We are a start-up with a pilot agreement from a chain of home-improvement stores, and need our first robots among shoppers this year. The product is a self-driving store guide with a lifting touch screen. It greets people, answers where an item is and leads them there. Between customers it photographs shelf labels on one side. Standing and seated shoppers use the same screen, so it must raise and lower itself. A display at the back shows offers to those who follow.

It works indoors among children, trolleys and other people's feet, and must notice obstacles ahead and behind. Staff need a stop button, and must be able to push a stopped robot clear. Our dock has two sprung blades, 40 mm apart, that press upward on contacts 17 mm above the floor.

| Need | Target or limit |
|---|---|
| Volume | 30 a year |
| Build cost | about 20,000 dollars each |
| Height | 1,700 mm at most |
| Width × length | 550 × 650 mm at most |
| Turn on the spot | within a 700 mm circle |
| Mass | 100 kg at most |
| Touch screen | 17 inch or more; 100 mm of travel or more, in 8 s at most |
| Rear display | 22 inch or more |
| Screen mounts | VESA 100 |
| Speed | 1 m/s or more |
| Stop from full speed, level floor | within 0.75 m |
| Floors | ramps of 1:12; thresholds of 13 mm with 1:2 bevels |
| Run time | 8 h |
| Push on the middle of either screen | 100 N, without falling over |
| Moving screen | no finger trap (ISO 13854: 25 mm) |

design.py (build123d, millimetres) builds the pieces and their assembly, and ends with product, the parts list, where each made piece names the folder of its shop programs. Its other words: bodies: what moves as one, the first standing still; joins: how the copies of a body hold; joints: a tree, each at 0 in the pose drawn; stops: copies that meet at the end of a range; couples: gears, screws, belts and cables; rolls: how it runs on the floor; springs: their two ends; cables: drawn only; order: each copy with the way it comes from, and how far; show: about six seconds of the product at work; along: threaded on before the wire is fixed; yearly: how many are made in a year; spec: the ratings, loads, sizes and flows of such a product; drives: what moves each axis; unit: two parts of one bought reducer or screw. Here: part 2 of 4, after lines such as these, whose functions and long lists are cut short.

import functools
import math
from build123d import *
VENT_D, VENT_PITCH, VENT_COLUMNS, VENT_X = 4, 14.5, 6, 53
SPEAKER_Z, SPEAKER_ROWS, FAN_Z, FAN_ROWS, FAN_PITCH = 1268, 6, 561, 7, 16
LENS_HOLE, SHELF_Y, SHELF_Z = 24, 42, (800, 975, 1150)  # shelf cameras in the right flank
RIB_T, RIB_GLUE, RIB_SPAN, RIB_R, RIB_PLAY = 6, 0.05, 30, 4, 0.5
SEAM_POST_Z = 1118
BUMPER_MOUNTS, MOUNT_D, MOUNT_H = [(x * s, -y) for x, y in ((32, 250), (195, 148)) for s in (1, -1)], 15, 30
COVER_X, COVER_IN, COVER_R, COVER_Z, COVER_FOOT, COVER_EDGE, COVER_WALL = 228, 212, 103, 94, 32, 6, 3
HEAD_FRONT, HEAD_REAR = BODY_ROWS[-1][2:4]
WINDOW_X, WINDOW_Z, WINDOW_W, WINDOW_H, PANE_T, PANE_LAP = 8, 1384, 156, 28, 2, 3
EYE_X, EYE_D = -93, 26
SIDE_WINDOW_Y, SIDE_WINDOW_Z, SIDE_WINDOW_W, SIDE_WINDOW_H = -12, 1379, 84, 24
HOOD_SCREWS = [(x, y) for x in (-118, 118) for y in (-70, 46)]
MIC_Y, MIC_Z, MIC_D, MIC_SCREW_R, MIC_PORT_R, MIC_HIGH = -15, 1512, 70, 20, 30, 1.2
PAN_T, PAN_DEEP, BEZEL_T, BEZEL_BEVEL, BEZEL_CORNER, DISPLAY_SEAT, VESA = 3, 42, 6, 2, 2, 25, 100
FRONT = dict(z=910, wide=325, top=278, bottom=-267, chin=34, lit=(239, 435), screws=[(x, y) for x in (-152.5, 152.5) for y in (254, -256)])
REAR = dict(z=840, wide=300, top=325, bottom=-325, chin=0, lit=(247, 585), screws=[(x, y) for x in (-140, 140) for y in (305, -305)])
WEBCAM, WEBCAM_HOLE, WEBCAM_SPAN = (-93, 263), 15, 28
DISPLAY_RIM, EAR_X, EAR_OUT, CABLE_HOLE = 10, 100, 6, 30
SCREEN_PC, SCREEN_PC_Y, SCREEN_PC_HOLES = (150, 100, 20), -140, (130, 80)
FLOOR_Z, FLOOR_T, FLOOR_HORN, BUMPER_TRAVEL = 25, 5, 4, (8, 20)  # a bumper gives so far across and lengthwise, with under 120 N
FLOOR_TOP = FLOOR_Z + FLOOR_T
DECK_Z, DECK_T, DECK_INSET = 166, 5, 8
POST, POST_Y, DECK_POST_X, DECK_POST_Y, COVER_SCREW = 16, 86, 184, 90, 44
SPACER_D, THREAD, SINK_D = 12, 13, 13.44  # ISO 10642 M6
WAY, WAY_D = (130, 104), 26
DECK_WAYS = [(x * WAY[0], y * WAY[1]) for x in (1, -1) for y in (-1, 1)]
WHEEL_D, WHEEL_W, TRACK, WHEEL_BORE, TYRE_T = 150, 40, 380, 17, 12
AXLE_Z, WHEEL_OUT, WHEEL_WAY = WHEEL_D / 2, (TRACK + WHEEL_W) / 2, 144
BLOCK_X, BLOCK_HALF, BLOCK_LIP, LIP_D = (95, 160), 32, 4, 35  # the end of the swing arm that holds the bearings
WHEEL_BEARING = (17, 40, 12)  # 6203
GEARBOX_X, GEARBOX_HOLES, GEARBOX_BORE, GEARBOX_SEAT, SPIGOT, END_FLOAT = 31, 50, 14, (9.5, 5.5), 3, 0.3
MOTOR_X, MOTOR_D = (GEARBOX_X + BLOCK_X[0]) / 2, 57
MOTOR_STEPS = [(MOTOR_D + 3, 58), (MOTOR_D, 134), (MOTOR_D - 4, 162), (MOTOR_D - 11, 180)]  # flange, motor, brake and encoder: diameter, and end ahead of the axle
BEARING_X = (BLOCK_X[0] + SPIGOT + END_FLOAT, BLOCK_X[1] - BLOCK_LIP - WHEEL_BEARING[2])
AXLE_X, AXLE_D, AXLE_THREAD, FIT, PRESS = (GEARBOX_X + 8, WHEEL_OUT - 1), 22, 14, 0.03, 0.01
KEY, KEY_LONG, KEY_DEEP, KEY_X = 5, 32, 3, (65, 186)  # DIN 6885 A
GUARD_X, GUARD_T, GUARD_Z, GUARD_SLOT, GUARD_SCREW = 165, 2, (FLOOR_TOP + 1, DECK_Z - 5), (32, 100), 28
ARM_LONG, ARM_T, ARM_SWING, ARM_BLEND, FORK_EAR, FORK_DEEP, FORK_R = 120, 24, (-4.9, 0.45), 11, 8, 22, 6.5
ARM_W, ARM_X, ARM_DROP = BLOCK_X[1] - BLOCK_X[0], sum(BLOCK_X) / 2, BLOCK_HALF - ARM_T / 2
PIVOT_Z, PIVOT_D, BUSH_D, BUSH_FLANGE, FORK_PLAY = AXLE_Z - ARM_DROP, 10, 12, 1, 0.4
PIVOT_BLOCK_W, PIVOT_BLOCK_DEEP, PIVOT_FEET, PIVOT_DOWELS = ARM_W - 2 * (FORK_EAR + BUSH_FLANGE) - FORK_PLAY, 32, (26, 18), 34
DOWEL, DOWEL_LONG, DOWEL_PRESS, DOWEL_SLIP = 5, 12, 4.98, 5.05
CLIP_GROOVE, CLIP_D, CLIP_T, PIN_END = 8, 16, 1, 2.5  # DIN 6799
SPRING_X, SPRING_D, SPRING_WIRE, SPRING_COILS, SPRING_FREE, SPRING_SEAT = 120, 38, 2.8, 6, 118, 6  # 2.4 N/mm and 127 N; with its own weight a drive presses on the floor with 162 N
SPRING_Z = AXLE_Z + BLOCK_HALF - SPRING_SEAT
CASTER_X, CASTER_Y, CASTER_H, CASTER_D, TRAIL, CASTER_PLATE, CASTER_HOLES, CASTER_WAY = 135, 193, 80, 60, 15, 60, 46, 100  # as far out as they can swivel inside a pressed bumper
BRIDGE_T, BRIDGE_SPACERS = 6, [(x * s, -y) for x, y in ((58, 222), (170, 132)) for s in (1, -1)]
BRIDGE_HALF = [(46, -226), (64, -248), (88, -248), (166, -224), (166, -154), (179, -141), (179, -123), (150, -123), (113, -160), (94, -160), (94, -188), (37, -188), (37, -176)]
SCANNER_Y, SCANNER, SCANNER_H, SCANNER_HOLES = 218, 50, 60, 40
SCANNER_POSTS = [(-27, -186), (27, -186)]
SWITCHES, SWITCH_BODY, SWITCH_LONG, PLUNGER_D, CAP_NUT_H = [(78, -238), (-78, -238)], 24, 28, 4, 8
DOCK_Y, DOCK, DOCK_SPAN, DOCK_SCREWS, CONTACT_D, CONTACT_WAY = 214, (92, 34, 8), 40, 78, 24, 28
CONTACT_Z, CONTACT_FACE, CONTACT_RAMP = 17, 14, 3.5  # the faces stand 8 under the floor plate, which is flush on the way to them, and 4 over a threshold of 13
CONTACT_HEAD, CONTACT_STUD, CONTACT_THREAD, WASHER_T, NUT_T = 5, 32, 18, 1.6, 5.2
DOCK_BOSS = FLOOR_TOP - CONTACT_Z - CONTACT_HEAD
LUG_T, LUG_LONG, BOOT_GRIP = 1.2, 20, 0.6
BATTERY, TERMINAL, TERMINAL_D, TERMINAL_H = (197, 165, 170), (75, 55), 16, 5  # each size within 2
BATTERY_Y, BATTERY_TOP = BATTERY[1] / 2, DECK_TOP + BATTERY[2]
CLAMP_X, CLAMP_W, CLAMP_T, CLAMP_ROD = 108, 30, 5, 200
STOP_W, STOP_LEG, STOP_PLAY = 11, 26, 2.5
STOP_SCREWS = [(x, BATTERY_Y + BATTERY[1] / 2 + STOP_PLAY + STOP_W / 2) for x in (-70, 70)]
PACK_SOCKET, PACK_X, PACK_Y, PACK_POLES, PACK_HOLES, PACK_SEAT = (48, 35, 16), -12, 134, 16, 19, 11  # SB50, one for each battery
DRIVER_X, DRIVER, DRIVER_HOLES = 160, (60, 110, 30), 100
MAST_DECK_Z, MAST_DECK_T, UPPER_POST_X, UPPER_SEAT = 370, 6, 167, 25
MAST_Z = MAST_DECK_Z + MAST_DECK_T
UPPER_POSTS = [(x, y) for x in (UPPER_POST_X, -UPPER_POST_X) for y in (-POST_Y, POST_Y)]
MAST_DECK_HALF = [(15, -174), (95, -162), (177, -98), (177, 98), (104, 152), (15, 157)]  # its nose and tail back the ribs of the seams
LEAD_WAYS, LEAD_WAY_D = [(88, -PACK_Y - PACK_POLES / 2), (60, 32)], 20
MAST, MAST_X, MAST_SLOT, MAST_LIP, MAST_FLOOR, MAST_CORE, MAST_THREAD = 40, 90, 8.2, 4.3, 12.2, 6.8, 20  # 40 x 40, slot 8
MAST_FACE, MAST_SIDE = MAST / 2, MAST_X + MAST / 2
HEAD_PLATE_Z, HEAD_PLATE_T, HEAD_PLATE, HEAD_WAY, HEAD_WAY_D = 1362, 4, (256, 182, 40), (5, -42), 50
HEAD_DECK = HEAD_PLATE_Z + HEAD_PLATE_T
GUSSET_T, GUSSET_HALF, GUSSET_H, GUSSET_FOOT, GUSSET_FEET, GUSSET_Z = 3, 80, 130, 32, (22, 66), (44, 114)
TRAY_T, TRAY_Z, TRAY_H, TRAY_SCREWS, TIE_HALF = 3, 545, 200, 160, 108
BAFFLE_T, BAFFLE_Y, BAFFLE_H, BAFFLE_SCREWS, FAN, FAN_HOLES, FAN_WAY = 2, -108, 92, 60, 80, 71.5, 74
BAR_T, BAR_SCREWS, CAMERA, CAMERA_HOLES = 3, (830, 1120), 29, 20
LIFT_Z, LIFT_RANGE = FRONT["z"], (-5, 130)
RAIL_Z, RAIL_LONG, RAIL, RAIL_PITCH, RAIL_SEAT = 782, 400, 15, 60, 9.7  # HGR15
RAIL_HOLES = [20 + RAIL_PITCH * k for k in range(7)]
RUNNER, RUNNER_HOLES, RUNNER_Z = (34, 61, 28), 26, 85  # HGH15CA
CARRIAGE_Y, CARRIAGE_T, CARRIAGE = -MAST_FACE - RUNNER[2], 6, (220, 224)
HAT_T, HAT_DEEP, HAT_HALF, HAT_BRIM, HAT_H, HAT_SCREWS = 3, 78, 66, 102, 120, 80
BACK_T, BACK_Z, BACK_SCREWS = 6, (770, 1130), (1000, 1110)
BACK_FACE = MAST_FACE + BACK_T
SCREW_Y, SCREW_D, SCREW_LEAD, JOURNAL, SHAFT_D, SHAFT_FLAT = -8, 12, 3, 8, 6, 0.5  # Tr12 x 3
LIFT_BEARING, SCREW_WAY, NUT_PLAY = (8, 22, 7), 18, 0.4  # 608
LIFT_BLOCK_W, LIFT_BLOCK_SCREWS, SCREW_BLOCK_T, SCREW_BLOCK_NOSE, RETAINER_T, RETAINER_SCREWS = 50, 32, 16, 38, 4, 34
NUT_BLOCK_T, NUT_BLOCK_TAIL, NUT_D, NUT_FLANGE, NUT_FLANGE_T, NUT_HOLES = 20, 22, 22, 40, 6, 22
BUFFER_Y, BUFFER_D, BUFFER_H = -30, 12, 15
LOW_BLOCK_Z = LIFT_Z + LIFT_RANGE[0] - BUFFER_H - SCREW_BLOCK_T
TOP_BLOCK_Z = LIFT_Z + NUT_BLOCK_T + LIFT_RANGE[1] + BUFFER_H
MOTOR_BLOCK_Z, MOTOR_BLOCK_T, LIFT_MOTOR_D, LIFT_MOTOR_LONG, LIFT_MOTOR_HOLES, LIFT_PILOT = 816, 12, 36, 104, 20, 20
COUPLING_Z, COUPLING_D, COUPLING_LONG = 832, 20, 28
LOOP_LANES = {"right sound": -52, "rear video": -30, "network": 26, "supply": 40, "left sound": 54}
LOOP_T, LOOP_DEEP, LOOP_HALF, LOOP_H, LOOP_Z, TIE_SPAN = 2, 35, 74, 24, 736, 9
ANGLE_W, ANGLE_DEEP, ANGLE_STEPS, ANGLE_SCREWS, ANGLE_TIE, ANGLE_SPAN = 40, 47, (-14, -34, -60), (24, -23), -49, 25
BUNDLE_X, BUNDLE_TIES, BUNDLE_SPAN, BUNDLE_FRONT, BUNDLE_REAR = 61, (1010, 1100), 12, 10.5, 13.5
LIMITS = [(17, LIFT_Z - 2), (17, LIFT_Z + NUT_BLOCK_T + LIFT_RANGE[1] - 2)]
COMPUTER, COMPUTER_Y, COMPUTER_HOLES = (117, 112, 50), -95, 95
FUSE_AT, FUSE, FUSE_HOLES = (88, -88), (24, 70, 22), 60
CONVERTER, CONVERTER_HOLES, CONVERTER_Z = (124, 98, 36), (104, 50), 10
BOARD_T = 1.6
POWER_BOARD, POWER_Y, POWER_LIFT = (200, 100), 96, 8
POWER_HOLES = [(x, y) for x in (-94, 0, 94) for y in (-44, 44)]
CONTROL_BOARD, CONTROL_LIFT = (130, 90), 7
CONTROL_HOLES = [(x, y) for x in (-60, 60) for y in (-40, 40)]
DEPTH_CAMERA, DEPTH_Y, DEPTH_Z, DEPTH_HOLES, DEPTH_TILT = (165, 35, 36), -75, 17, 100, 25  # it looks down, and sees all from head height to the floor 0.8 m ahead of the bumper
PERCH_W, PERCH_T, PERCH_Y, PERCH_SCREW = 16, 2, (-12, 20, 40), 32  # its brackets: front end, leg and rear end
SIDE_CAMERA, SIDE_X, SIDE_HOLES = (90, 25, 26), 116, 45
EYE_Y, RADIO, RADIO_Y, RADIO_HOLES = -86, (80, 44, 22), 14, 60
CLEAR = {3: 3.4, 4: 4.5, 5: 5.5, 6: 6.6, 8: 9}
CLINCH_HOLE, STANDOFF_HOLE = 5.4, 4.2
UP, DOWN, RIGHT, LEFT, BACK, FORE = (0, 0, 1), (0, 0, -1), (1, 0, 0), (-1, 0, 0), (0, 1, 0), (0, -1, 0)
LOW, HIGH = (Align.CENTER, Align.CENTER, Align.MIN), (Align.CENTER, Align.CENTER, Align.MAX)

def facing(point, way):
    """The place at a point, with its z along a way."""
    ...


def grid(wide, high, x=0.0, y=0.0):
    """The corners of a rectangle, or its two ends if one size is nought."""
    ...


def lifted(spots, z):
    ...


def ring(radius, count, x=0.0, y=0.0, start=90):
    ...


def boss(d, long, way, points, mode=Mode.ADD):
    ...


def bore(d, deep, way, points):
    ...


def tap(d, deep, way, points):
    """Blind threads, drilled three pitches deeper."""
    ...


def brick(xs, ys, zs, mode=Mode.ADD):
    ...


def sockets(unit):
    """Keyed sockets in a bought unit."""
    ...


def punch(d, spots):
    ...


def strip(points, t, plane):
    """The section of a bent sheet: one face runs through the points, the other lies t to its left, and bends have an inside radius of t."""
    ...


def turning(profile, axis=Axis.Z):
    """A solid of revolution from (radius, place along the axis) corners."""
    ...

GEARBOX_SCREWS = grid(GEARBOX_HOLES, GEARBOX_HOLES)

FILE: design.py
@functools.cache
def make_left_swing_arm():
    """Bearing housing, beam and fork in one. The gearbox is screwed on from the wheel's side; the rear lower edge lands on the floor plate and ends the droop."""
    h, beam, (seat_d, seat_deep) = BLOCK_HALF, ARM_T - BLOCK_HALF, GEARBOX_SEAT
    with BuildPart() as arm:
        with BuildSketch(Plane.YZ.offset(BLOCK_X[0])) as side:
            with BuildLine():
                Polyline((-ARM_LONG, -h), (h, -h), (h, h), (-h, h), (-h, beam), (-ARM_LONG, beam))
                ThreePointArc((-ARM_LONG, beam), (-ARM_LONG - ARM_T / 2, -ARM_DROP), (-ARM_LONG, -h))
            make_face()
            fillet(side.vertices().sort_by_distance((-h, beam, 0))[0], ARM_BLEND)
        extrude(amount=ARM_W, dir=RIGHT)
        with BuildSketch(Plane.XY.offset(-h)):
            with Locations((ARM_X, -ARM_LONG)):
                RectangleRounded(ARM_W - 2 * FORK_EAR, 2 * FORK_DEEP, FORK_R)
        extrude(amount=ARM_T, mode=Mode.SUBTRACT)
        bore(PIVOT_D, ARM_W, RIGHT, [(BLOCK_X[0], -ARM_LONG, -ARM_DROP)])
        bore(WHEEL_BEARING[1], ARM_W - BLOCK_LIP, RIGHT, [(BLOCK_X[0], 0, 0)])
        chamfer(arm.faces().sort_by(Axis.X)[0].inner_wires().edges(), 0.5)
        bore(LIP_D, BLOCK_LIP, LEFT, [(BLOCK_X[1], 0, 0)])
        bore(CLEAR[5], ARM_W, RIGHT, [(BLOCK_X[0], y, z) for y, z in GEARBOX_SCREWS])
        bore(seat_d, seat_deep, LEFT, [(BLOCK_X[1], y, z) for y, z in GEARBOX_SCREWS])
        bore(SPRING_D + 1, SPRING_SEAT, DOWN, [(SPRING_X, 0, h)])
    return arm.part


@functools.cache
def make_right_swing_arm():
    left = make_left_swing_arm()
    with BuildPart() as arm:
        add(left)
        mirror(about=Plane.YZ, mode=Mode.REPLACE)
    return arm.part


def axle_profile():
    """(radius, x): gearbox seat, bearing seat, collar, bearing seat and wheel seat."""
    gear, seat, wheel, collar = (GEARBOX_BORE - FIT) / 2, (WHEEL_BEARING[0] + PRESS) / 2, (WHEEL_BORE - FIT) / 2, AXLE_D / 2
    (x0, x1), (a, b), wide = AXLE_X, BEARING_X, WHEEL_BEARING[2]
    return [(gear - 0.5, x0), (gear, x0 + 0.5), (gear, a - 1), (seat - 0.5, a - 1), (seat, a - 0.5), (seat, a + wide), (collar, a + wide),
            (collar, b), (seat, b), (seat, b + wide - 0.5), (wheel, b + wide), (wheel, x1 - 0.5), (wheel - 0.5, x1)]


KEYWAYS = [(KEY_X[0], GEARBOX_BORE / 2 - KEY_DEEP), (KEY_X[1], WHEEL_BORE / 2 - KEY_DEEP)]  # middle, floor


@functools.cache
def make_axle():
    blank = turning([(0, AXLE_X[0]), *axle_profile(), (0, AXLE_X[1])], Axis.X)
    with BuildPart() as axle:
        add(blank)
        for x, floor in KEYWAYS:
            with BuildSketch(Plane.XY.offset(floor)):
                with Locations((x, 0)):
                    SlotOverall(KEY_LONG, KEY)
            extrude(amount=KEY, mode=Mode.SUBTRACT)
        tap(6, AXLE_THREAD, LEFT, [(AXLE_X[1], 0, 0)])
    return axle.part


@functools.cache
def make_pivot_block():
    """Its origin is on the pivot. Two dowels keep the wheel running straight."""
    half, foot = PIVOT_BLOCK_W / 2, FLOOR_TOP - PIVOT_Z
    with BuildPart() as block:
        brick((-half, half), (-PIVOT_BLOCK_DEEP / 2, PIVOT_BLOCK_DEEP / 2), (foot, ARM_T / 2))
        bore(BUSH_D, PIVOT_BLOCK_W, RIGHT, [(-half, 0, 0)])
        chamfer(block.edges().filter_by(GeomType.CIRCLE), 0.5)
        tap(6, THREAD, UP, lifted(grid(*PIVOT_FEET), foot))
        bore(DOWEL_PRESS, DOWEL_LONG - FLOOR_T + 1, UP, lifted(grid(PIVOT_DOWELS, 0), foot))
    return block.part


CLIP_X, GROOVE_W = ARM_W / 2 + 0.2, CLIP_T + 0.05
PIN_HALF = CLIP_X + GROOVE_W + PIN_END


@functools.cache
def make_pivot_pin():
    r = (PIVOT_D - FIT) / 2
    end = [(r, CLIP_X), (CLIP_GROOVE / 2, CLIP_X), (CLIP_GROOVE / 2, CLIP_X + GROOVE_W), (r, CLIP_X + GROOVE_W), (r, PIN_HALF - 0.5), (r - 0.5, PIN_HALF), (0, PIN_HALF)]
    blank = turning([(a, -z) for a, z in end[::-1]] + end)
    with BuildPart() as pin:
        add(blank)
    return pin.part


@functools.cache
def make_drive_spring():
    return sleeve(SPRING_D, SPRING_D - 2 * SPRING_WIRE, DECK_Z - SPRING_Z)


GUARD_HALF = DECK_POST_Y + POST / 2
GUARD_HEIGHTS = (FLOOR_TOP + GUARD_SCREW, DECK_Z - GUARD_SCREW)


@functools.cache
def make_wheel_guard():
    """With the wheel cover it shuts a drive wheel off from the scanner slot, and it holds two deck posts square."""
    out, (wide, top) = COVER_IN - 1, GUARD_SLOT
    section = strip([(out, -GUARD_HALF), (GUARD_X, -GUARD_HALF), (GUARD_X, GUARD_HALF), (out, GUARD_HALF)], GUARD_T, Plane.XY.offset(GUARD_Z[0]))
    with BuildPart() as guard:
        extrude(section, GUARD_Z[1] - GUARD_Z[0], dir=UP)
        with BuildSketch(Plane.YZ.offset(GUARD_X)):
            SlotOverall(2 * top, wide, rotation=90)
        extrude(amount=-GUARD_T, mode=Mode.SUBTRACT)
        bore(CLEAR[4], 2 * (GUARD_HALF + GUARD_T), BACK, [(DECK_POST_X, -GUARD_HALF - GUARD_T, z) for z in GUARD_HEIGHTS])
    return guard.part


# ================================================================ casters
@functools.cache
def make_caster_bridge():
    """Carries the two casters and the two bumper switches of one end, and leaves room for the motors."""
    with BuildPart() as bridge:
        with BuildSketch() as plan:
            Polygon(*BRIDGE_HALF, *[(-x, y) for x, y in BRIDGE_HALF[::-1]], align=None)
            fillet(plan.vertices(), 5)
            punch(6, [spot for x in (CASTER_X, -CASTER_X) for spot in grid(CASTER_HOLES, CASTER_HOLES, x, -CASTER_Y)])
            punch(CLEAR[6], BRIDGE_SPACERS + SCANNER_POSTS)
            punch(8, SWITCHES)  # M8 x 1
        extrude(amount=BRIDGE_T)
    return bridge.part


# ================================================================ battery holders and dock
@functools.cache
def make_battery_stop():
    x, y = BATTERY[0] / 2 + STOP_PLAY, BATTERY_Y + BATTERY[1] / 2 + STOP_PLAY
    with BuildPart() as stop:
        with BuildSketch() as plan:
            side = [(x, y), (x, y - STOP_LEG), (x + STOP_W, y - STOP_LEG), (x + STOP_W, y + STOP_W)]
            Polygon(*[(-u, v) for u, v in side[::-1]], *side, align=None)
            fillet(plan.vertices().filter_by(lambda v: abs(v.Y - y) > 1), 3)
            with Locations((0, y + STOP_W + 2)):
                RectangleRounded(80, 12, 3, mode=Mode.SUBTRACT)  # clears the deck's screws
            punch(CLEAR[4], STOP_SCREWS)
        extrude(amount=CLAMP_T)
    return stop.part


@functools.cache
def make_battery_clamp():
    with BuildPart() as bar:
        with BuildSketch():
            RectangleRounded(2 * CLAMP_X + 20, CLAMP_W, 6)
            punch(CLEAR[6], grid(2 * CLAMP_X, 0))
        extrude(amount=CLAMP_T)
    return bar.part


@functools.cache
def make_dock_block():
    with BuildPart() as block:
        with BuildSketch():
            RectangleRounded(DOCK[0], DOCK[1], 6)
            punch(CLEAR[4], grid(DOCK_SCREWS, 0))
        extrude(amount=DOCK[2])
        boss(CONTACT_WAY - 1, DOCK_BOSS, DOWN, lifted(grid(DOCK_SPAN, 0), 0))
        bore(6.4, DOCK[2] + DOCK_BOSS, DOWN, lifted(grid(DOCK_SPAN, 0), DOCK[2]))
    return block.part


@functools.cache
def make_dock_contact():
    """A blade of the dock rides up its cone."""
    blank = turning([(0, -CONTACT_HEAD), (CONTACT_FACE / 2, -CONTACT_HEAD), (CONTACT_D / 2, CONTACT_RAMP - CONTACT_HEAD), (CONTACT_D / 2, 0), (3, 0), (3, CONTACT_STUD - 0.7), (2.3, CONTACT_STUD), (0, CONTACT_STUD)])
    with BuildPart() as contact:
        add(blank)
    return contact.part


# ================================================================ mast
def mast_outline():
    """40 x 40 with a slot 8 in each face."""
    h, lip = MAST_FACE, MAST_FACE - MAST_LIP
    half = [(MAST_SLOT / 2, h), (MAST_SLOT / 2, lip), (10, lip), (10, 12.5), (5.3, h - MAST_FLOOR)]
    face = [(h, h - 1.5), (h - 1.5, h), *half, *[(-x, y) for x, y in half[::-1]]]
    return [(x * c - y * s, x * s + y * c) for c, s in ((1, 0), (0, 1), (-1, 0), (0, -1)) for x, y in face]


MAST_VOIDS = [[(x + u, y + v) for u, v in ((-2.5, -2.5), (2.5, -2.5), (2.5, 2.5), (-2.5, 2.5))] for x, y in grid(30, 30)]
MAST_LONG = HEAD_PLATE_Z - MAST_Z


@functools.cache
def make_mast_post():
    with BuildPart() as post:
        with BuildSketch():
            Polygon(*mast_outline(), align=None)
            for void in MAST_VOIDS:
                Polygon(*void, align=None, mode=Mode.SUBTRACT)
            Circle(MAST_CORE / 2, mode=Mode.SUBTRACT)
        extrude(amount=MAST_LONG)
        bore(8, MAST_THREAD, UP, [(0, 0, 0)])
        bore(8, MAST_THREAD, DOWN, [(0, 0, MAST_LONG)])
    return post.part


MASTS = [(MAST_X, 0), (-MAST_X, 0)]
GUSSET_SCREWS = grid(2 * (MAST_SIDE + GUSSET_FEET[0]), 2 * GUSSET_FEET[1])
COMPUTER_SCREWS, FUSE_SCREWS = grid(COMPUTER_HOLES, 0, 0, COMPUTER_Y), grid(0, FUSE_HOLES, *FUSE_AT)
POWER_SPOTS = [(x, y + POWER_Y) for x, y in POWER_HOLES]
PACK_SPOTS = grid(0, 2 * PACK_Y, PACK_X)
PACK_SCREWS = [spot for x, y in PACK_SPOTS for spot in grid(0, PACK_HOLES, x, y)]


@functools.cache
def make_mast_deck():
    with BuildPart() as deck:
        with BuildSketch() as plan:
            Polygon(*MAST_DECK_HALF, *[(-x, y) for x, y in MAST_DECK_HALF[::-1]], align=None)
            fillet(plan.vertices(), 8)
            punch(WAY_D, DECK_WAYS)
            punch(LEAD_WAY_D, LEAD_WAYS)
            punch(CLEAR[8], MASTS)
            punch(CLEAR[6], UPPER_POSTS)
            punch(6, GUSSET_SCREWS)
            punch(4, FUSE_SCREWS)
            punch(3, PACK_SCREWS)
            punch(STANDOFF_HOLE, POWER_SPOTS)
            punch(CLEAR[3], COMPUTER_SCREWS)
        extrude(amount=MAST_DECK_T)
    return deck.part


@functools.cache
def make_gusset():
    section = strip([(0, GUSSET_H), (0, 0), (GUSSET_FOOT, 0)], GUSSET_T, Plane.XZ)
    with BuildPart() as gusset:
        extrude(section, GUSSET_HALF, both=True)
        with BuildSketch(Plane.YZ):
            for s in (1, -1):
                Polygon((s * GUSSET_HALF, 24), (s * GUSSET_HALF, GUSSET_H), (s * MAST_FACE, GUSSET_H), align=None)
        extrude(amount=GUSSET_T, both=True, mode=Mode.SUBTRACT)
        bore(CLEAR[5], GUSSET_T, RIGHT, [(0, 0, z) for z in GUSSET_Z])
        bore(CLEAR[6], GUSSET_T, UP, lifted(grid(0, 2 * GUSSET_FEET[1], GUSSET_FEET[0]), 0))
    return gusset.part


# The upright plates behind the mast are drawn as seen from the front: x across, y up, z from their rear face toward the mast.
CONVERTER_SCREWS = grid(*CONVERTER_HOLES, 0, CONVERTER_Z)


@functools.cache
def make_board_tray():
    with BuildPart() as tray:
        with BuildSketch():
            RectangleRounded(2 * TIE_HALF, TRAY_H, 6)
            punch(CLEAR[5], grid(2 * MAST_X, TRAY_SCREWS))
            punch(STANDOFF_HOLE, CONTROL_HOLES)
            punch(CLEAR[3], CONVERTER_SCREWS)
            with Locations(*grid(0, TRAY_SCREWS - 6)):
                SlotOverall(110, 22, mode=Mode.SUBTRACT)
        extrude(amount=TRAY_T)
    return tray.part


LIFT_BLOCK_SPOTS = [spot for z in (MOTOR_BLOCK_Z + MOTOR_BLOCK_T / 2, LOW_BLOCK_Z + SCREW_BLOCK_T / 2, TOP_BLOCK_Z + SCREW_BLOCK_T / 2) for spot in grid(LIFT_BLOCK_SCREWS, 0, 0, z)]
REAR_HAT_SPOTS = grid(2 * MAST_X, HAT_SCREWS, 0, REAR["z"])
BACK_SPOTS = [(x, z) for x in (-MAST_X, MAST_X) for z in BACK_SCREWS]


@functools.cache
def make_back_plate():
    with BuildPart() as plate:
        with BuildSketch():
            with Locations((0, sum(BACK_Z) / 2)):
                RectangleRounded(2 * TIE_HALF, BACK_Z[1] - BACK_Z[0], 6)
            with Locations((0, (LIMITS[0][1] + LIMITS[1][1]) / 2)):
                RectangleRounded(90, 110, 12, mode=Mode.SUBTRACT)
            punch(CLEAR[5], LIFT_BLOCK_SPOTS + REAR_HAT_SPOTS + BACK_SPOTS + [spot for z in BUNDLE_TIES for spot in grid(BUNDLE_SPAN, 0, BUNDLE_X, z)])
            punch(8, LIMITS)  # M8 x 1
            punch(CLEAR[6], [(0, SEAM_POST_Z)])
        extrude(amount=BACK_T)
    return plate.part


def baffle_ports():
    return grid(2 * VENT_X, 0)


BAFFLE_SPOTS = [spot for x, y in baffle_ports() for spot in grid(FAN_HOLES, FAN_HOLES, x, y)]  # 80 mm fan


@functools.cache
def make_baffle():
    """A channel round the front of the mast that carries two fans or two speakers."""
    side = MAST_SIDE + BAFFLE_T
    section = strip([(-side, 14), (-side, BAFFLE_Y), (side, BAFFLE_Y), (side, 14)], BAFFLE_T, Plane.XY)
    with BuildPart() as baffle:
        extrude(section, BAFFLE_H / 2, both=True)
        bore(FAN_WAY, BAFFLE_T, BACK, [(x, BAFFLE_Y, z) for x, z in baffle_ports()])
        bore(CLEAR[4], BAFFLE_T, BACK, [(x, BAFFLE_Y, z) for x, z in BAFFLE_SPOTS])
        bore(CLEAR[5], 2 * side, RIGHT, [(-side, y, z) for y, z in grid(0, BAFFLE_SCREWS)])
    return baffle.part


@functools.cache
def make_camera_bar():
    """Drawn as seen from the left of the robot: x toward the rear, y up."""
    with BuildPart() as bar:
        with BuildSketch():
            with Locations((SHELF_Y / 2 + 3, (SHELF_Z[0] + SHELF_Z[-1]) / 2)):
                RectangleRounded(SHELF_Y + 34, SHELF_Z[-1] - SHELF_Z[0] + 40, 6)
            punch(CLEAR[5], [(0, z) for z in BAR_SCREWS])
            punch(CLEAR[3], [spot for z in SHELF_Z for spot in grid(0, CAMERA_HOLES, SHELF_Y, z)])
        extrude(amount=BAR_T)
    return bar.part


PERCH_SCREWS = grid(DEPTH_HOLES, 0, WINDOW_X, DEPTH_Y + PERCH_SCREW)
HEAD_UNIT_SCREWS = [*grid(CAMERA_HOLES, 0, EYE_X, EYE_Y), *grid(2 * SIDE_X, SIDE_HOLES, 0, SIDE_WINDOW_Y), *grid(RADIO_HOLES, 0, 0, RADIO_Y)]


@functools.cache
def make_head_plate():
    with BuildPart() as plate:
        with BuildSketch():
            with Locations((0, (HEAD_FRONT + HEAD_REAR) / 2)):
                RectangleRounded(*HEAD_PLATE)
            punch(HEAD_WAY_D, [HEAD_WAY])
            punch(CLEAR[8], MASTS)
            punch(CLEAR[4], HOOD_SCREWS)
            punch(CLEAR[3], HEAD_UNIT_SCREWS)
            punch(4, PERCH_SCREWS)
        extrude(amount=HEAD_PLATE_T)
    return plate.part


DEPTH_SEAT = Pos(0, 0, DEPTH_Z) * Rot(DEPTH_TILT, 0, 0)


@functools.cache
def make_depth_camera_bracket():
    """A foot, a leg and a sloping seat. Its origin is on the head plate, under the camera's screw."""
    (nose, leg, tail), slope = PERCH_Y, math.tan(math.radians(DEPTH_TILT))
    section = strip([(tail, PERCH_T), (leg, PERCH_T), (leg, DEPTH_Z + leg * slope), (nose, DEPTH_Z + nose * slope)], PERCH_T, Plane.YZ)
    with BuildPart() as bracket:
        extrude(section, PERCH_W / 2, both=True)
        bore(CLEAR[4], PERCH_T, UP, [(0, PERCH_SCREW, 0)])
        with Locations(DEPTH_SEAT):
            Cylinder(CLEAR[3] / 2, PERCH_T, align=HIGH, mode=Mode.SUBTRACT)
    return bracket.part


# ================================================================ screen lift
RUNNERS = grid(2 * MAST_X, 2 * RUNNER_Z)
RUNNER_SCREWS = [spot for x, y in RUNNERS for spot in grid(RUNNER_HOLES, RUNNER_HOLES, x, y)]
HAT_SPOTS = grid(2 * MAST_X, HAT_SCREWS)
NUT_BLOCK_SPOTS = grid(LIFT_BLOCK_SCREWS, 0, 0, NUT_BLOCK_T / 2)
NUT_SPOTS = grid(NUT_HOLES, NUT_HOLES)
ANGLE_SPOTS = grid(ANGLE_SCREWS[0], 0, 0, ANGLE_SCREWS[1])


@functools.cache
def make_carriage_plate():
    with BuildPart() as plate:
        with BuildSketch():
            RectangleRounded(*CARRIAGE, 6)
            with Locations(*grid(0, 130)):
                RectangleRounded(104, 54, 12, mode=Mode.SUBTRACT)
            punch(CLEAR[4], RUNNER_SCREWS)
            punch(CLEAR[5], NUT_BLOCK_SPOTS)
            punch(5, HAT_SPOTS)
            punch(4, ANGLE_SPOTS)
        extrude(amount=CARRIAGE_T)
    return plate.part


def hat_section(half, deep, t):
    inner, crown = half - t, deep - t
    return strip([(-HAT_BRIM, 0), (-inner, 0), (-inner, crown), (inner, crown), (inner, 0), (HAT_BRIM, 0)], t, Plane.XZ)


@functools.cache
def make_loop_bracket():
    """The cables of the moving screen are tied to its crown, and hang from there in a loop."""
    section = hat_section(LOOP_HALF, LOOP_DEEP, LOOP_T)
    with BuildPart() as hat:
        extrude(section, LOOP_H / 2, both=True)
        bore(CLEAR[5], LOOP_T, UP, lifted(MASTS, 0))
        with BuildSketch(Plane.XY.offset(LOOP_DEEP)):
            with Locations(*[spot for x in LOOP_LANES.values() for spot in grid(TIE_SPAN, 0, x)]):
                SlotOverall(7, 2.4, rotation=90)
        extrude(amount=-LOOP_T, mode=Mode.SUBTRACT)
    return hat.part


@functools.cache
def make_tie_angle():
    """Holds the moving end of the cable loop on the carriage."""
    top, step, foot = ANGLE_STEPS
    section = strip([(foot, ANGLE_DEEP - LOOP_T), (step - LOOP_T, ANGLE_DEEP - LOOP_T), (step - LOOP_T, 0), (top, 0)], LOOP_T, Plane.YZ)
    with BuildPart() as angle:
        extrude(section, ANGLE_W / 2, both=True)
        bore(CLEAR[4], LOOP_T, UP, lifted(ANGLE_SPOTS, 0))
        with BuildSketch(Plane.XY.offset(ANGLE_DEEP)):
            with Locations(*grid(ANGLE_SPAN, 0, 0, ANGLE_TIE)):
                SlotOverall(7, 2.4, rotation=90)
        extrude(amount=-LOOP_T, mode=Mode.SUBTRACT)
    return angle.part


@functools.cache
def make_screen_bracket():
    """A hat section: its brims lie on z = 0, and its crown has the VESA 100 pattern."""
    section, crown = hat_section(HAT_HALF, HAT_DEEP, HAT_T), HAT_DEEP - HAT_T
    with BuildPart() as hat:
        extrude(section, HAT_H / 2, both=True)
        bore(CLEAR[5], HAT_T, UP, lifted(HAT_SPOTS, 0))
        bore(CLINCH_HOLE, HAT_T, UP, lifted(grid(VESA, VESA), crown))
        bore(CABLE_HOLE, HAT_T, UP, [(0, 0, crown)])
    return hat.part

# The lift's blocks have their origin on the lead screw's axis, in their underside.
def lift_block(front, rear, thick):
    brick((-LIFT_BLOCK_W / 2, LIFT_BLOCK_W / 2), (front, rear), (0, thick))


BLOCK_REAR = MAST_FACE - SCREW_Y


@functools.cache
def make_screw_block():
    with BuildPart() as block:
        lift_block(-SCREW_BLOCK_NOSE, BLOCK_REAR, SCREW_BLOCK_T)
        bore(LIFT_BEARING[1], LIFT_BEARING[2], UP, [(0, 0, 0)])
        chamfer(block.faces().sort_by(Axis.Z)[0].inner_wires()[0].edges(), 0.4)
        bore(SCREW_WAY, SCREW_BLOCK_T, UP, [(0, 0, 0)])
        bore(4, SCREW_BLOCK_T, UP, lifted([*grid(RETAINER_SCREWS, 0), (0, BUFFER_Y)], 0))
        tap(5, 12, FORE, [(x, BLOCK_REAR, SCREW_BLOCK_T / 2) for x, _ in grid(LIFT_BLOCK_SCREWS, 0)])
    return block.part


@functools.cache
def make_bearing_retainer():
    """The lower one carries the screen's weight."""
    with BuildPart() as plate:
        with BuildSketch():
            RectangleRounded(RETAINER_SCREWS + 12, 30, 5)
            Circle(SCREW_WAY / 2, mode=Mode.SUBTRACT)
            punch(CLEAR[4], grid(RETAINER_SCREWS, 0))
        extrude(amount=RETAINER_T)
    return plate.part


@functools.cache
def make_motor_block():
    with BuildPart() as block:
        lift_block(-LIFT_MOTOR_D / 2 - 2, BLOCK_REAR, MOTOR_BLOCK_T)
        bore(LIFT_PILOT, MOTOR_BLOCK_T, UP, [(0, 0, 0)])
        bore(CLEAR[3], MOTOR_BLOCK_T, UP, lifted(grid(LIFT_MOTOR_HOLES, LIFT_MOTOR_HOLES), 0))
        tap(5, 12, FORE, [(x, BLOCK_REAR, MOTOR_BLOCK_T / 2) for x, _ in grid(LIFT_BLOCK_SCREWS, 0)])
    return block.part


@functools.cache
def make_nut_block():
    front = CARRIAGE_Y - SCREW_Y
    with BuildPart() as block:
        lift_block(front, NUT_BLOCK_TAIL, NUT_BLOCK_T)
        bore(NUT_D + NUT_PLAY, NUT_BLOCK_T, UP, [(0, 0, 0)])
        tap(4, 10, UP, lifted(NUT_SPOTS, 0))
        tap(5, 12, BACK, [(x, front, z) for x, z in NUT_BLOCK_SPOTS])
    return block.part


# ================================================================ boards
def board(size, holes):
    with BuildPart() as pcb:
        with BuildSketch():
            Rectangle(*size)
            punch(3.2, holes)
        extrude(amount=BOARD_T)
    return pcb.part


@functools.cache
def make_power_board():
    return board(POWER_BOARD, POWER_HOLES)


@functools.cache
def make_controller_board():
    return board(CONTROL_BOARD, CONTROL_HOLES)


# ================================================================ standard parts
def hexagon(across, z, high, mode=Mode.ADD):
    face = Face(Wire.make_polygon(lifted(ring(across / math.sqrt(3), 6, start=0), z)))
    extrude(face, high, dir=UP, mode=mode)


def screw(d, long, head, socket):
    high, lead = max(z for _, z in head), min(0.12 * d, 0.6)
    blank = turning([(0, -long), (d / 2 - lead, -long), (d / 2, lead - long), (d / 2, 0), *head, (0, high)])
    with BuildPart() as part:
        add(blank)
        hexagon(socket, 0.45 * high, high, Mode.SUBTRACT)
    return part.part


@functools.cache
def cap_screw(d, long):  # ISO 4762
    r, socket = {3: (2.75, 2.5), 4: (3.5, 3), 5: (4.25, 4), 6: (5, 5), 8: (6.5, 6)}[d]
    return screw(d, long, [(r, 0), (r, 0.9 * d), (0.9 * r, d)], socket)


@functools.cache
def button_screw(d, long):  # ISO 7380
    r, socket = {3: (2.85, 2), 4: (3.8, 2.5), 5: (4.75, 3), 6: (5.25, 4), 8: (7, 5)}[d]
    return screw(d, long, [(r, 0), (r, 0.08 * d), (0.9 * r, 0.22 * d), (0.46 * r, 0.55 * d)], socket)


@functools.cache
def sunk_screw(long):  # ISO 10642 M6
    blank = turning([(0, -long), (2.4, -long), (3, 0.6 - long), (3, 3 - SINK_D / 2), (SINK_D / 2, 0), (0, 0)])
    with BuildPart() as part:
        add(blank)
        hexagon(4, -2.5, 2.5, Mode.SUBTRACT)
    return part.part


@functools.cache
def tapping_screw():  # 2.9 x 9.5
    return turning([(0, -9.5), (0.3, -9.5), (1.45, -7.2), (1.45, 0), (2.75, 0), (2.75, 1.4), (1.8, 2.4), (0, 2.4)])


@functools.cache
def set_screw(d, long):  # ISO 4026
    with BuildPart() as part:
        Cylinder(d / 2, long, align=HIGH)
        chamfer(part.edges().filter_by(GeomType.CIRCLE).sort_by(Axis.Z)[0], min(0.12 * d, 0.6))
        hexagon(d / 2, -d / 2, d / 2, Mode.SUBTRACT)
    return part.part


@functools.cache
def sleeve(d, inside, high, z=0.0):
    with BuildPart() as part:
        with BuildSketch(Plane.XY.offset(z)):
            Circle(d / 2)
            Circle(inside / 2, mode=Mode.SUBTRACT)
        extrude(amount=high)
    return part.part


@functools.cache
def nut(d, across, high):
    with BuildPart() as part:
        hexagon(across, 0, high)
        bore(d, high, UP, [(0, 0, 0)])
    return part.part


@functools.cache
def rod(d, long):
    return turning([(0, -long), (d / 2 - 0.6, -long), (d / 2, 0.6 - long), (d / 2, 0), (0, 0)])


@functools.cache
def locking_nut(d):  # ISO 10511
    across, flats, high = {4: (7, 3.2, 5), 6: (10, NUT_T, 7)}[d]
    with BuildPart() as part:
        hexagon(across, 0, flats)
        Cylinder(0.46 * across, high, align=LOW)
        bore(d, high, UP, [(0, 0, 0)])
    return part.part


@functools.cache
def cap_nut():  # DIN 1587 M4
    r = 3.25
    with BuildPart() as part:
        hexagon(7, 0, 3.2)
        Cylinder(r, CAP_NUT_H - r, align=LOW)
        with Locations((0, 0, CAP_NUT_H - r)):
            Sphere(r)
        bore(4, 4.8, UP, [(0, 0, 0)])
    return part.part


@functools.cache
def terminal_bolt():  # ISO 4017 M6 x 10
    shank = rod(6, 10)
    with BuildPart() as part:
        add(shank)
        hexagon(10, 0, 4)
    return part.part


@functools.cache
def lug(cable):
    """A ring terminal M6; its barrel points along y."""
    r = cable / 2 + 1
    with BuildPart() as part:
        Cylinder(6, LUG_T, align=LOW)
        brick((-r, r), (0, LUG_LONG / 2 + 2), (0, LUG_T))
        boss(2 * r, LUG_LONG / 2, FORE, [(0, LUG_LONG, r + 0.2)])
        bore(cable, LUG_LONG / 2 - 1, FORE, [(0, LUG_LONG, r + 0.2)])
        bore(6.4, LUG_T, UP, [(0, 0, 0)])
    return part.part


@functools.cache
def terminal_boot():
    """Its origin is the top of the battery's terminal, and its tunnel covers the lug."""
    with BuildPart() as boot:
        for wall, mode in ((1.5, Mode.ADD), (0, Mode.SUBTRACT)):
            boss(TERMINAL_D - BOOT_GRIP + 2 * wall, TERMINAL_H + 7 + wall, UP, [(0, 0, 0.5 - TERMINAL_H)], mode)
            brick((-3.7 - wall, 3.7 + wall), (0, LUG_LONG), (0.5 - TERMINAL_H, 7.5 + wall), mode)
    return boot.part


@functools.cache
def clinch_nut():
    return turning([(2, -0.9), (CLINCH_HOLE / 2, -0.9), (CLINCH_HOLE / 2, 0), (3.95, 0), (3.95, 2), (2, 2)])


@functools.cache
def e_clip():  # DIN 6799, 8
    with BuildPart() as part:
        with BuildSketch():
            Circle(CLIP_D / 2)
            Circle(CLIP_GROOVE / 2, mode=Mode.SUBTRACT)
            Polygon((0, 0), (8.5, -4.1), (8.5, 4.1), align=None, mode=Mode.SUBTRACT)
            Rectangle(9, 6.5, align=(Align.MIN, Align.CENTER), mode=Mode.SUBTRACT)
        extrude(amount=CLIP_T)
    return part.part


def inner_ring(size, across):
    return sleeve(across, size[0], size[2])


def outer_ring(size, across):
    return sleeve(size[1], across + 0.1, size[2])


@functools.cache
def slot_nut(d):
    """For slot 8. Its origin lies in the profile's face, and its length along y. A sprung ball bears on the slot's floor, so it stays where it is set."""
    with BuildPart() as part:
        brick((-6.7, 6.7), (-11, 11), (-MAST_LIP - 5, -MAST_LIP))
        brick((-3.9, 3.9), (-11, 11), (-MAST_LIP, -0.8))
        with Locations((0, 7, 3.5 - MAST_FLOOR)):
            Sphere(3.5)
        bore(d, 10, DOWN, [(0, 0, 0)])
    return part.part


@functools.cache
def key():
    with BuildPart() as part:
        with BuildSketch():
            SlotOverall(KEY_LONG - 0.2, KEY)
        extrude(amount=KEY)
    return part.part


@functools.cache
def dowel():  # ISO 2338
    r = DOWEL / 2
    return turning([(0, 0), (r - 0.25, 0), (r, 0.8), (r, DOWEL_LONG - 0.8), (r - 0.25, DOWEL_LONG), (0, DOWEL_LONG)])


@functools.cache
def grommet(hole, wall):
    """For a wall that lies on z = 0."""
    r = hole / 2
    return turning([(r - 1.5, -2), (r + 1, -2), (r + 2, 0), (r, 0), (r, wall), (r + 2, wall), (r + 1, wall + 2), (r - 1.5, wall + 2), (r - 2, wall), (r - 2, 0)])


@functools.cache
def cable_tie(span, below, above):
    """Through two holes of a sheet whose face is z = 0, and round the cables on it."""
    with BuildPart() as tie:
        with BuildSketch(Plane.XZ):
            for grow, mode in ((1, Mode.ADD), (0, Mode.SUBTRACT)):
                with Locations((0, (above - below) / 2)):
                    RectangleRounded(span - 1 + 2 * grow, above + below + 2 * grow, 0.6 + grow, mode=mode)
        extrude(amount=1.8, both=True)
        brick((-2.5, 2.5), (-2.8, 2.8), (above + 0.5, above + 4.5))
    return tie.part


@functools.cache
def bush():
    r = PIVOT_D / 2 + 0.02
    return turning([(r, -10), (BUSH_D / 2, -10), (BUSH_D / 2, 0), (9, 0), (9, BUSH_FLANGE), (r, BUSH_FLANGE)])


def keyed_bore(d, xs):
    bore(d, xs[1] - xs[0], RIGHT, [(xs[0], 0, 0)])
    brick(xs, (-KEY / 2 - 0.02, KEY / 2 + 0.02), (0, d / 2 + 2.3), Mode.SUBTRACT)


@functools.cache
def make_gearmotor():
    """Gearbox, motor, brake and encoder in a row."""
    with BuildPart() as unit:
        brick((GEARBOX_X, BLOCK_X[0]), (-BLOCK_HALF, BLOCK_HALF), (-BLOCK_HALF, BLOCK_HALF))
        fillet(unit.edges().filter_by(Axis.X), 6)
        boss(WHEEL_BEARING[1] - FIT, SPIGOT, RIGHT, [(BLOCK_X[0], 0, 0)])
        bore(LIP_D, 2, LEFT, [(BLOCK_X[0] + SPIGOT, 0, 0)])
        for d, end in MOTOR_STEPS:
            boss(d, end - BLOCK_HALF, FORE, [(MOTOR_X, -BLOCK_HALF, 0)])
        bore(25.1, 70, RIGHT, [(GEARBOX_X, 0, 0)])
        bore(50.2, 12.1, RIGHT, [(MOTOR_X - 6.05, 0, 0)])
        bore(5, 12, LEFT, [(BLOCK_X[0], y, z) for y, z in GEARBOX_SCREWS])
    return unit.part


@functools.cache
def make_gearmotor_output():
    with BuildPart() as shaft:
        boss(25, BLOCK_X[0] - GEARBOX_X, RIGHT, [(GEARBOX_X, 0, 0)])
        boss(50, 12, RIGHT, [(MOTOR_X - 6, 0, 0)])  # the gear
        keyed_bore(GEARBOX_BORE, (GEARBOX_X, BLOCK_X[0]))
    return shaft.part


@functools.cache
def make_wheel():
    r, x0, x1, nose = WHEEL_D / 2 - TYRE_T, WHEEL_OUT - WHEEL_W, WHEEL_OUT, BLOCK_X[1] - BLOCK_LIP
    blank = turning([(0, nose), (12, nose), (12, x0), (20, x0), (22, x0 + 14), (r - 8, x0 + 14), (r - 6, x0), (r, x0), (r, x1), (r - 6, x1), (r - 8, x1 - 14), (22, x1 - 14), (20, x1), (0, x1)], Axis.X)
    with BuildPart() as wheel:
        add(blank)
        keyed_bore(WHEEL_BORE, (nose, x1))
    return wheel.part


@functools.cache
def make_tyre():
    with BuildPart() as tyre:
        boss(WHEEL_D, WHEEL_W, LEFT, [(WHEEL_OUT, 0, 0)])
        fillet(tyre.edges().filter_by(GeomType.CIRCLE), 6)
        bore(WHEEL_D - 2 * TYRE_T, WHEEL_W, LEFT, [(WHEEL_OUT, 0, 0)])
    return tyre.part


# The caster's three parts have their origin on the floor, under the swivel.
@functools.cache
def make_caster_plate():
    with BuildPart() as plate:
        with BuildSketch(Plane.XY.offset(CASTER_H - 3)):
            RectangleRounded(CASTER_PLATE, CASTER_PLATE, 7)
            punch(CLEAR[6], grid(CASTER_HOLES, CASTER_HOLES))
        extrude(amount=3)
        boss(44, 6, DOWN, [(0, 0, CASTER_H - 3)])
        bore(20.1, 7, UP, [(0, 0, CASTER_H - 9)])
    return plate.part


@functools.cache
def make_caster_fork():
    with BuildPart() as fork:
        boss(44, 4, DOWN, [(0, 0, CASTER_H - 9.05)])
        boss(20, 6.5, UP, [(0, 0, CASTER_H - 9.05)])
        with BuildSketch(Plane.YZ.offset(12), Plane.YZ.offset(-14.5)):
            Polygon((-16, CASTER_H - 12), (TRAIL - 8, CASTER_D / 2 - 7), (TRAIL + 8, CASTER_D / 2 - 7), (TRAIL + 8, CASTER_D / 2 + 10), (16, CASTER_H - 12), align=None)
        extrude(amount=2.5)
        boss(8, 32, RIGHT, [(-16, TRAIL, CASTER_D / 2)])
    return fork.part


@functools.cache
def make_caster_wheel():
    with BuildPart() as wheel:
        boss(CASTER_D, 21, RIGHT, [(-10.5, TRAIL, CASTER_D / 2)])
        fillet(wheel.edges().filter_by(GeomType.CIRCLE), 5)
        boss(16, 23.6, RIGHT, [(-11.8, TRAIL, CASTER_D / 2)])
        bore(8.06, 24, RIGHT, [(-12, TRAIL, CASTER_D / 2)])
    return wheel.part


@functools.cache
def make_rubber_mount():
    with BuildPart() as mount:
        Cylinder(MOUNT_D / 2, MOUNT_H, align=LOW)
        Cylinder(2, 8, align=HIGH)
        bore(4, 7, DOWN, [(0, 0, MOUNT_H)])
    return mount.part


@functools.cache
def make_buffer(d, high, stud=4):
    with BuildPart() as buffer:
        Cylinder(d / 2, high, align=LOW)
        Cylinder(stud / 2, 2 * stud, align=HIGH)
    return buffer.part


@functools.cache
def make_bumper_switch():
    r = PLUNGER_D / 2
    with BuildPart() as switch:
        Cylinder(4, SWITCH_BODY, align=LOW)
        Cylinder(r, SWITCH_LONG - r, align=LOW)
        with Locations((0, 0, SWITCH_LONG - r)):
            Sphere(r)
    return switch.part


def case(name, size, screws, edge=3):
    """A closed unit that stands on z = 0, with threads in its underside."""
    with BuildPart() as unit:
        Box(*size, align=LOW)
        fillet(unit.edges().filter_by(Axis.Z), edge)
        bore(3, 7, UP, lifted(screws, 0))
        sockets(name)
    return unit.part


@functools.cache
def make_scanner():
    housing = case("Laser scanner", (SCANNER, SCANNER, 30), grid(SCANNER_HOLES, 0), 5)
    with BuildPart() as scanner:
        add(housing)
        with Locations((0, 0, 30)):
            Cone(22, 19, SCANNER_H - 30, align=LOW)
    return scanner.part


TERMINALS = grid(2 * TERMINAL[0], 0, 0, TERMINAL[1])


@functools.cache
def make_battery():
    with BuildPart() as battery:
        Box(*BATTERY, align=LOW)
        fillet(battery.edges().filter_by(Axis.Z), 5)
        boss(TERMINAL_D, TERMINAL_H, UP, lifted(TERMINALS, BATTERY[2]))
        bore(6, 11, DOWN, lifted(TERMINALS, BATTERY[2] + TERMINAL_H))
    return battery.part


@functools.cache
def make_battery_socket():
    """It hangs under z = 0."""
    with BuildPart() as housing:
        Box(*PACK_SOCKET, align=HIGH)
        bore(CLEAR[3], PACK_SEAT, DOWN, lifted(grid(0, PACK_HOLES), 0))
        bore(6.5, PACK_SOCKET[2], DOWN, lifted(grid(0, PACK_HOLES), -PACK_SEAT))
        sockets("Battery socket")
    return housing.part


@functools.cache
def make_wheel_driver():
    with BuildPart() as driver:
        Box(DRIVER[0], DRIVER[1], 3, align=LOW)
        Box(DRIVER[0], DRIVER_HOLES - 14, DRIVER[2], align=LOW)
        brick((-6, 6), (-38, 38), (DRIVER[2], DRIVER[2] + 10))
        bore(CLEAR[4], 3, UP, lifted(grid(0, DRIVER_HOLES), 0))
        sockets("Wheel driver")
    return driver.part


@functools.cache
def make_fuse_holder():
    with BuildPart() as holder:
        Box(FUSE[0], FUSE[1], 4, align=LOW)
        Box(FUSE[0], FUSE_HOLES - 12, FUSE[2], align=LOW)
        bore(CLEAR[4], 4, UP, lifted(grid(0, FUSE_HOLES), 0))
        sockets("Main fuse")
    return holder.part


@functools.cache
def make_main_computer():
    return case("Main computer", COMPUTER, grid(COMPUTER_HOLES, 0), 10)


@functools.cache
def make_screen_computer():
    return case("Screen computer", SCREEN_PC, grid(*SCREEN_PC_HOLES))


@functools.cache
def make_converter():
    return case("Converter", CONVERTER, grid(*CONVERTER_HOLES), 1)


@functools.cache
def make_radio():
    housing = case("Radio", RADIO, grid(RADIO_HOLES, 0))
    with BuildPart() as radio:
        add(housing)
        boss(9, 80, UP, lifted(grid(RADIO_HOLES, 0), RADIO[2]))
    return radio.part


def depth_camera(name, size, holes):
    """It looks along -y through three lenses."""
    housing = case(name, size, grid(holes, 0), 6)
    with BuildPart() as camera:
        add(housing)
        bore(size[2] / 2, 1.5, BACK, [(size[0] * k, -size[1] / 2, size[2] / 2) for k in (-0.3, 0.05, 0.3)])
    return camera.part


@functools.cache
def make_depth_camera():
    return depth_camera("Depth camera", DEPTH_CAMERA, DEPTH_HOLES)


@functools.cache
def make_side_camera():
    return depth_camera("Side camera", SIDE_CAMERA, SIDE_HOLES)


@functools.cache
def make_face_camera():
    eye = WINDOW_Z - HEAD_DECK
    housing = case("Face camera", (CAMERA, 20, 2 * eye), grid(CAMERA_HOLES, 0), 2)
    with BuildPart() as camera:
        add(housing)
        boss(EYE_D + 2, 10, FORE, [(0, -10, eye)])
        bore(14, 2, BACK, [(0, -20, eye)])
    return camera.part


@functools.cache
def make_shelf_camera():
    housing = case("Shelf camera", (CAMERA, CAMERA, 20), grid(0, CAMERA_HOLES), 2)
    with BuildPart() as camera:
        add(housing)
        boss(LENS_HOLE - 4, 10, UP, [(0, 0, 20)])
        bore(12, 1.5, DOWN, [(0, 0, 30)])
    return camera.part


@functools.cache
def make_webcam():
    with BuildPart() as camera:
        Box(WEBCAM_SPAN + 8, 18, BOARD_T, align=LOW)
        boss(WEBCAM_HOLE - 1, PAN_DEEP + BEZEL_T - DISPLAY_SEAT - 0.5, UP, [(0, 0, 0)])
        bore(6, 1, DOWN, [(0, 0, PAN_DEEP + BEZEL_T - DISPLAY_SEAT - 0.5)])
        bore(3.2, BOARD_T, UP, lifted(grid(WEBCAM_SPAN, 0), 0))
    return camera.part


@functools.cache
def make_microphones():
    with BuildPart() as array:
        Cylinder(MIC_D / 2, BOARD_T, align=HIGH)
        boss(4, MIC_HIGH, UP, lifted(ring(MIC_PORT_R, 4, start=45), 0))
        brick((-5, 5), (-5, 5), (-5, -BOARD_T))
        bore(3.2, BOARD_T, DOWN, lifted(ring(MIC_SCREW_R, 3), 0))
    return array.part


@functools.cache
def make_fan():
    with BuildPart() as fan:
        with BuildSketch():
            RectangleRounded(FAN, FAN, 4)
            Circle(38, mode=Mode.SUBTRACT)
            Circle(16)
            with PolarLocations(26, 7):
                Rectangle(26, 2)
            punch(CLEAR[4], grid(FAN_HOLES, FAN_HOLES))
        extrude(amount=25)
    return fan.part


@functools.cache
def make_speaker():
    basket = turning([(0, 12), (10, 12), (34, 0), (37, 0), (36, 4), (20, 20), (24, 20), (24, 36), (0, 36)])
    with BuildPart() as speaker:
        with BuildSketch():
            RectangleRounded(FAN + 2, FAN + 2, 6)
            Circle(35, mode=Mode.SUBTRACT)
            punch(CLEAR[4], grid(FAN_HOLES, FAN_HOLES))
        extrude(amount=2)
        add(basket)
    return speaker.part


@functools.cache
def make_stop_button():
    blank = turning([(0, -46), (10, -46), (10, -22), (11, -22), (11, 0), (15, 0), (15, 4), (9, 5), (9, 14), (20, 14), (20, 21), (14, 26), (0, 28)])
    with BuildPart() as button:
        add(blank)
        sockets("Stop button")
    return button.part


@functools.cache
def make_push_button():
    blank = turning([(0, -34), (7, -34), (7, -20), (8, -20), (8, 0), (9.5, 0), (9.5, 1.5), (6, 1.5), (6, 3), (0, 3)])
    with BuildPart() as button:
        add(blank)
        sockets("Power switch")
    return button.part


@functools.cache
def make_limit_switch():
    return turning([(0, 0), (4, 0), (4, 32), (3, 32), (3, 40), (0, 40)])


@functools.cache
def make_rail():
    """It lies on z = 0 and runs along y."""
    with BuildPart() as rail:
        Box(RAIL, RAIL_LONG, RAIL, align=(Align.CENTER, Align.MIN, Align.MIN))
        for s in (1, -1):
            brick((s * (RAIL / 2 - 2), s * RAIL), (0, RAIL_LONG), (6, 10.5), Mode.SUBTRACT)
        bore(CLEAR[4], RAIL, UP, [(0, y, 0) for y in RAIL_HOLES])
        bore(7.5, RAIL, UP, [(0, y, RAIL_SEAT) for y in RAIL_HOLES])
    return rail.part


@functools.cache
def make_rail_block():
    wide, long, high = RUNNER
    with BuildPart() as block:
        brick((-wide / 2, wide / 2), (-long / 2, long / 2), (4.3, high))
        brick((-RAIL / 2 - 0.05, RAIL / 2 + 0.05), (-long, long), (0, RAIL + 0.05), Mode.SUBTRACT)
        for s in (1, -1):
            brick((s * (RAIL / 2 - 1.95), s * (RAIL / 2 + 1)), (-long / 2, long / 2), (6.05, 10.45))
        bore(4, 6, DOWN, lifted(grid(RUNNER_HOLES, RUNNER_HOLES), high))
    return block.part


SCREW_SHOULDER = LOW_BLOCK_Z + LIFT_BEARING[2]
LOCK_NUT_Z, SCREW_FOOT = LOW_BLOCK_Z - RETAINER_T - 4, COUPLING_Z + COUPLING_LONG / 2 + 1


@functools.cache
def make_lead_screw():
    top, journal, end = TOP_BLOCK_Z - 1, (JOURNAL - 0.02) / 2, (SHAFT_D - 0.02) / 2
    blank = turning([(0, SCREW_FOOT), (end, SCREW_FOOT), (end, LOCK_NUT_Z - 3), (JOURNAL / 2, LOCK_NUT_Z - 3), (JOURNAL / 2, SCREW_SHOULDER), (SCREW_D / 2, SCREW_SHOULDER),
                     (SCREW_D / 2, top), (journal, top), (journal, top + 10), (0, top + 10)])
    with BuildPart() as spindle:
        add(blank)
        brick((-3, 3), (-SHAFT_D, SHAFT_FLAT - SHAFT_D / 2), (SCREW_FOOT, SCREW_FOOT + 12), Mode.SUBTRACT)
    return spindle.part


@functools.cache
def make_lead_nut():
    with BuildPart() as part:
        Cylinder(NUT_FLANGE / 2, NUT_FLANGE_T, align=HIGH)
        Cylinder(NUT_D / 2, NUT_BLOCK_T, align=LOW)
        bore(SCREW_D + 0.1, 30, UP, [(0, 0, -NUT_FLANGE_T)])
        bore(CLEAR[4], NUT_FLANGE_T, DOWN, lifted(NUT_SPOTS, 0))
    return part.part


SET_SCREW_Z = (6, COUPLING_LONG - 6)


@functools.cache
def make_coupling():
    with BuildPart() as coupling:
        Cylinder(COUPLING_D / 2, COUPLING_LONG, align=LOW)
        bore(SHAFT_D, COUPLING_LONG, UP, [(0, 0, 0)])
        bore(4, COUPLING_D / 2, FORE, [(0, 0, z) for z in SET_SCREW_Z])
    return coupling.part


@functools.cache
def make_lift_motor():
    with BuildPart() as motor:
        Cylinder(LIFT_MOTOR_D / 2, LIFT_MOTOR_LONG - 14, align=HIGH)
        Cylinder(LIFT_MOTOR_D / 2 - 3, LIFT_MOTOR_LONG, align=HIGH)
        Cylinder((LIFT_PILOT - 0.1) / 2, 3, align=LOW)
        bore(SHAFT_D + 0.1, 23, DOWN, [(0, 0, 3)])
        bore(3, 7, DOWN, lifted(grid(LIFT_MOTOR_HOLES, LIFT_MOTOR_HOLES), 0))
    return motor.part


@functools.cache
def make_lift_motor_shaft():
    top = SCREW_FOOT - 2 - MOTOR_BLOCK_Z
    with BuildPart() as shaft:
        boss(SHAFT_D - 0.02, top + 19.9, DOWN, [(0, 0, top)])
        brick((-3, 3), (-SHAFT_D, SHAFT_FLAT - SHAFT_D / 2), (top - 12, top), Mode.SUBTRACT)
    return shaft.part


# ================================================================ where each copy sits
def on(frame, spots, z=0.0, way=UP):
    """Places on spots of a frame's plane at a height; way is where their z, and so a screw's head, points."""
    return [frame * facing((x, y, z), way) for x, y in spots]


def upright(y, z=0.0):
    """A frame that faces forward: x across, y up."""
    return Location(Plane((0, y, z), RIGHT, FORE))


def each(frames, *inner):
    return [frame * place for frame in frames for place in inner]


HERE, ABOUT = Location(), Rot(0, 0, 180)
ENDS = [HERE, ABOUT]
AXLES = [Pos(0, 0, AXLE_Z), Pos(0, 0, AXLE_Z) * Rot(0, 180, 0)]  # left, right
CASTERS = [Pos(x, y, 0) for y in (-CASTER_Y, CASTER_Y) for x in (CASTER_X, -CASTER_X)]  # front left, front right, rear left, rear right
PIVOTS = [Pos(x, -ARM_LONG, PIVOT_Z) for x in (ARM_X, -ARM_X)]
DOCK_AT = Pos(0, DOCK_Y, FLOOR_TOP)
BACK_AT, TRAY_AT, CARRIAGE_AT = upright(BACK_FACE), upright(MAST_FACE + TRAY_T, TRAY_Z), upright(CARRIAGE_Y, LIFT_Z)
HATS = [CARRIAGE_AT * Pos(0, 0, CARRIAGE_T), Location(Plane((0, BACK_FACE, REAR["z"]), LEFT, BACK))]  # front, rear
FRONT_AT, REAR_AT = (hat * Pos(0, 0, HAT_DEEP) for hat in HATS)
LOOP_AT = upright(-MAST_FACE, LOOP_Z)
BAFFLES = [Pos(0, 0, FAN_Z), Pos(0, 0, SPEAKER_Z)]
BAR_AT = facing((-MAST_SIDE - BAR_T, 0, 0), RIGHT)
POWER_AT = Pos(0, POWER_Y, MAST_Z + POWER_LIFT)
CONTROL_AT = Location(Plane((0, MAST_FACE + TRAY_T + CONTROL_LIFT, TRAY_Z), LEFT, BACK))
LOW_BLOCK, TOP_BLOCK, NUT_BLOCK, MOTOR_BLOCK, LIFT_AXIS = (Pos(0, SCREW_Y, z) for z in (LOW_BLOCK_Z, TOP_BLOCK_Z, LIFT_Z, MOTOR_BLOCK_Z, 0))


def on_screens(spots, z, way=UP):
    return [at for frame, screen in ((FRONT_AT, FRONT), (REAR_AT, REAR)) for at in on(frame, spots(screen), z, way)]


def on_flanks(heights, out=0.0):
    return each(ENDS, *[facing((MAST_SIDE + out, 0, z), RIGHT) for z in heights])


GUSSET_HEIGHTS = [MAST_Z + z for z in GUSSET_Z]
BAFFLE_HEIGHTS = [z + dz for z in (FAN_Z, SPEAKER_Z) for _, dz in grid(0, BAFFLE_SCREWS)]
RAIL_SPOTS = [(x, RAIL_Z + y) for x, _ in MASTS for y in RAIL_HOLES]
TRAY_SPOTS = grid(2 * MAST_X, TRAY_SCREWS, 0, TRAY_Z)
LUGS = [Pos(x * TERMINAL[0], y * (BATTERY_Y - TERMINAL[1]), BATTERY_TOP + TERMINAL_H) * Rot(0, 0, turn) for x, y, turn in ((-1, -1, 180), (1, -1, 90), (1, 1, 90), (-1, 1, 0))]  # front plus and minus, rear plus and minus
DOCK_LUGS = [at * ABOUT for at in on(DOCK_AT, grid(DOCK_SPAN, 0), DOCK[2] + WASHER_T + NUT_T)]
ANGLE_AT = CARRIAGE_AT * Pos(0, 0, CARRIAGE_T)
DEPTH_AT = Pos(WINDOW_X, DEPTH_Y, HEAD_DECK) * DEPTH_SEAT
RIB_SIDES, NECKS = [HERE, Pos(-RIB_T, 0, 0)], [HERE, Pos(RIB_T, HEAD_FRONT + HEAD_REAR, 0) * ABOUT]  # left, right; front, rear
RIBS = [("front", HERE), ("rear", HERE), *(("neck", at) for at in NECKS)]
WHEEL_BEARINGS = each(AXLES, *[facing((x, 0, 0), RIGHT) for x in BEARING_X])
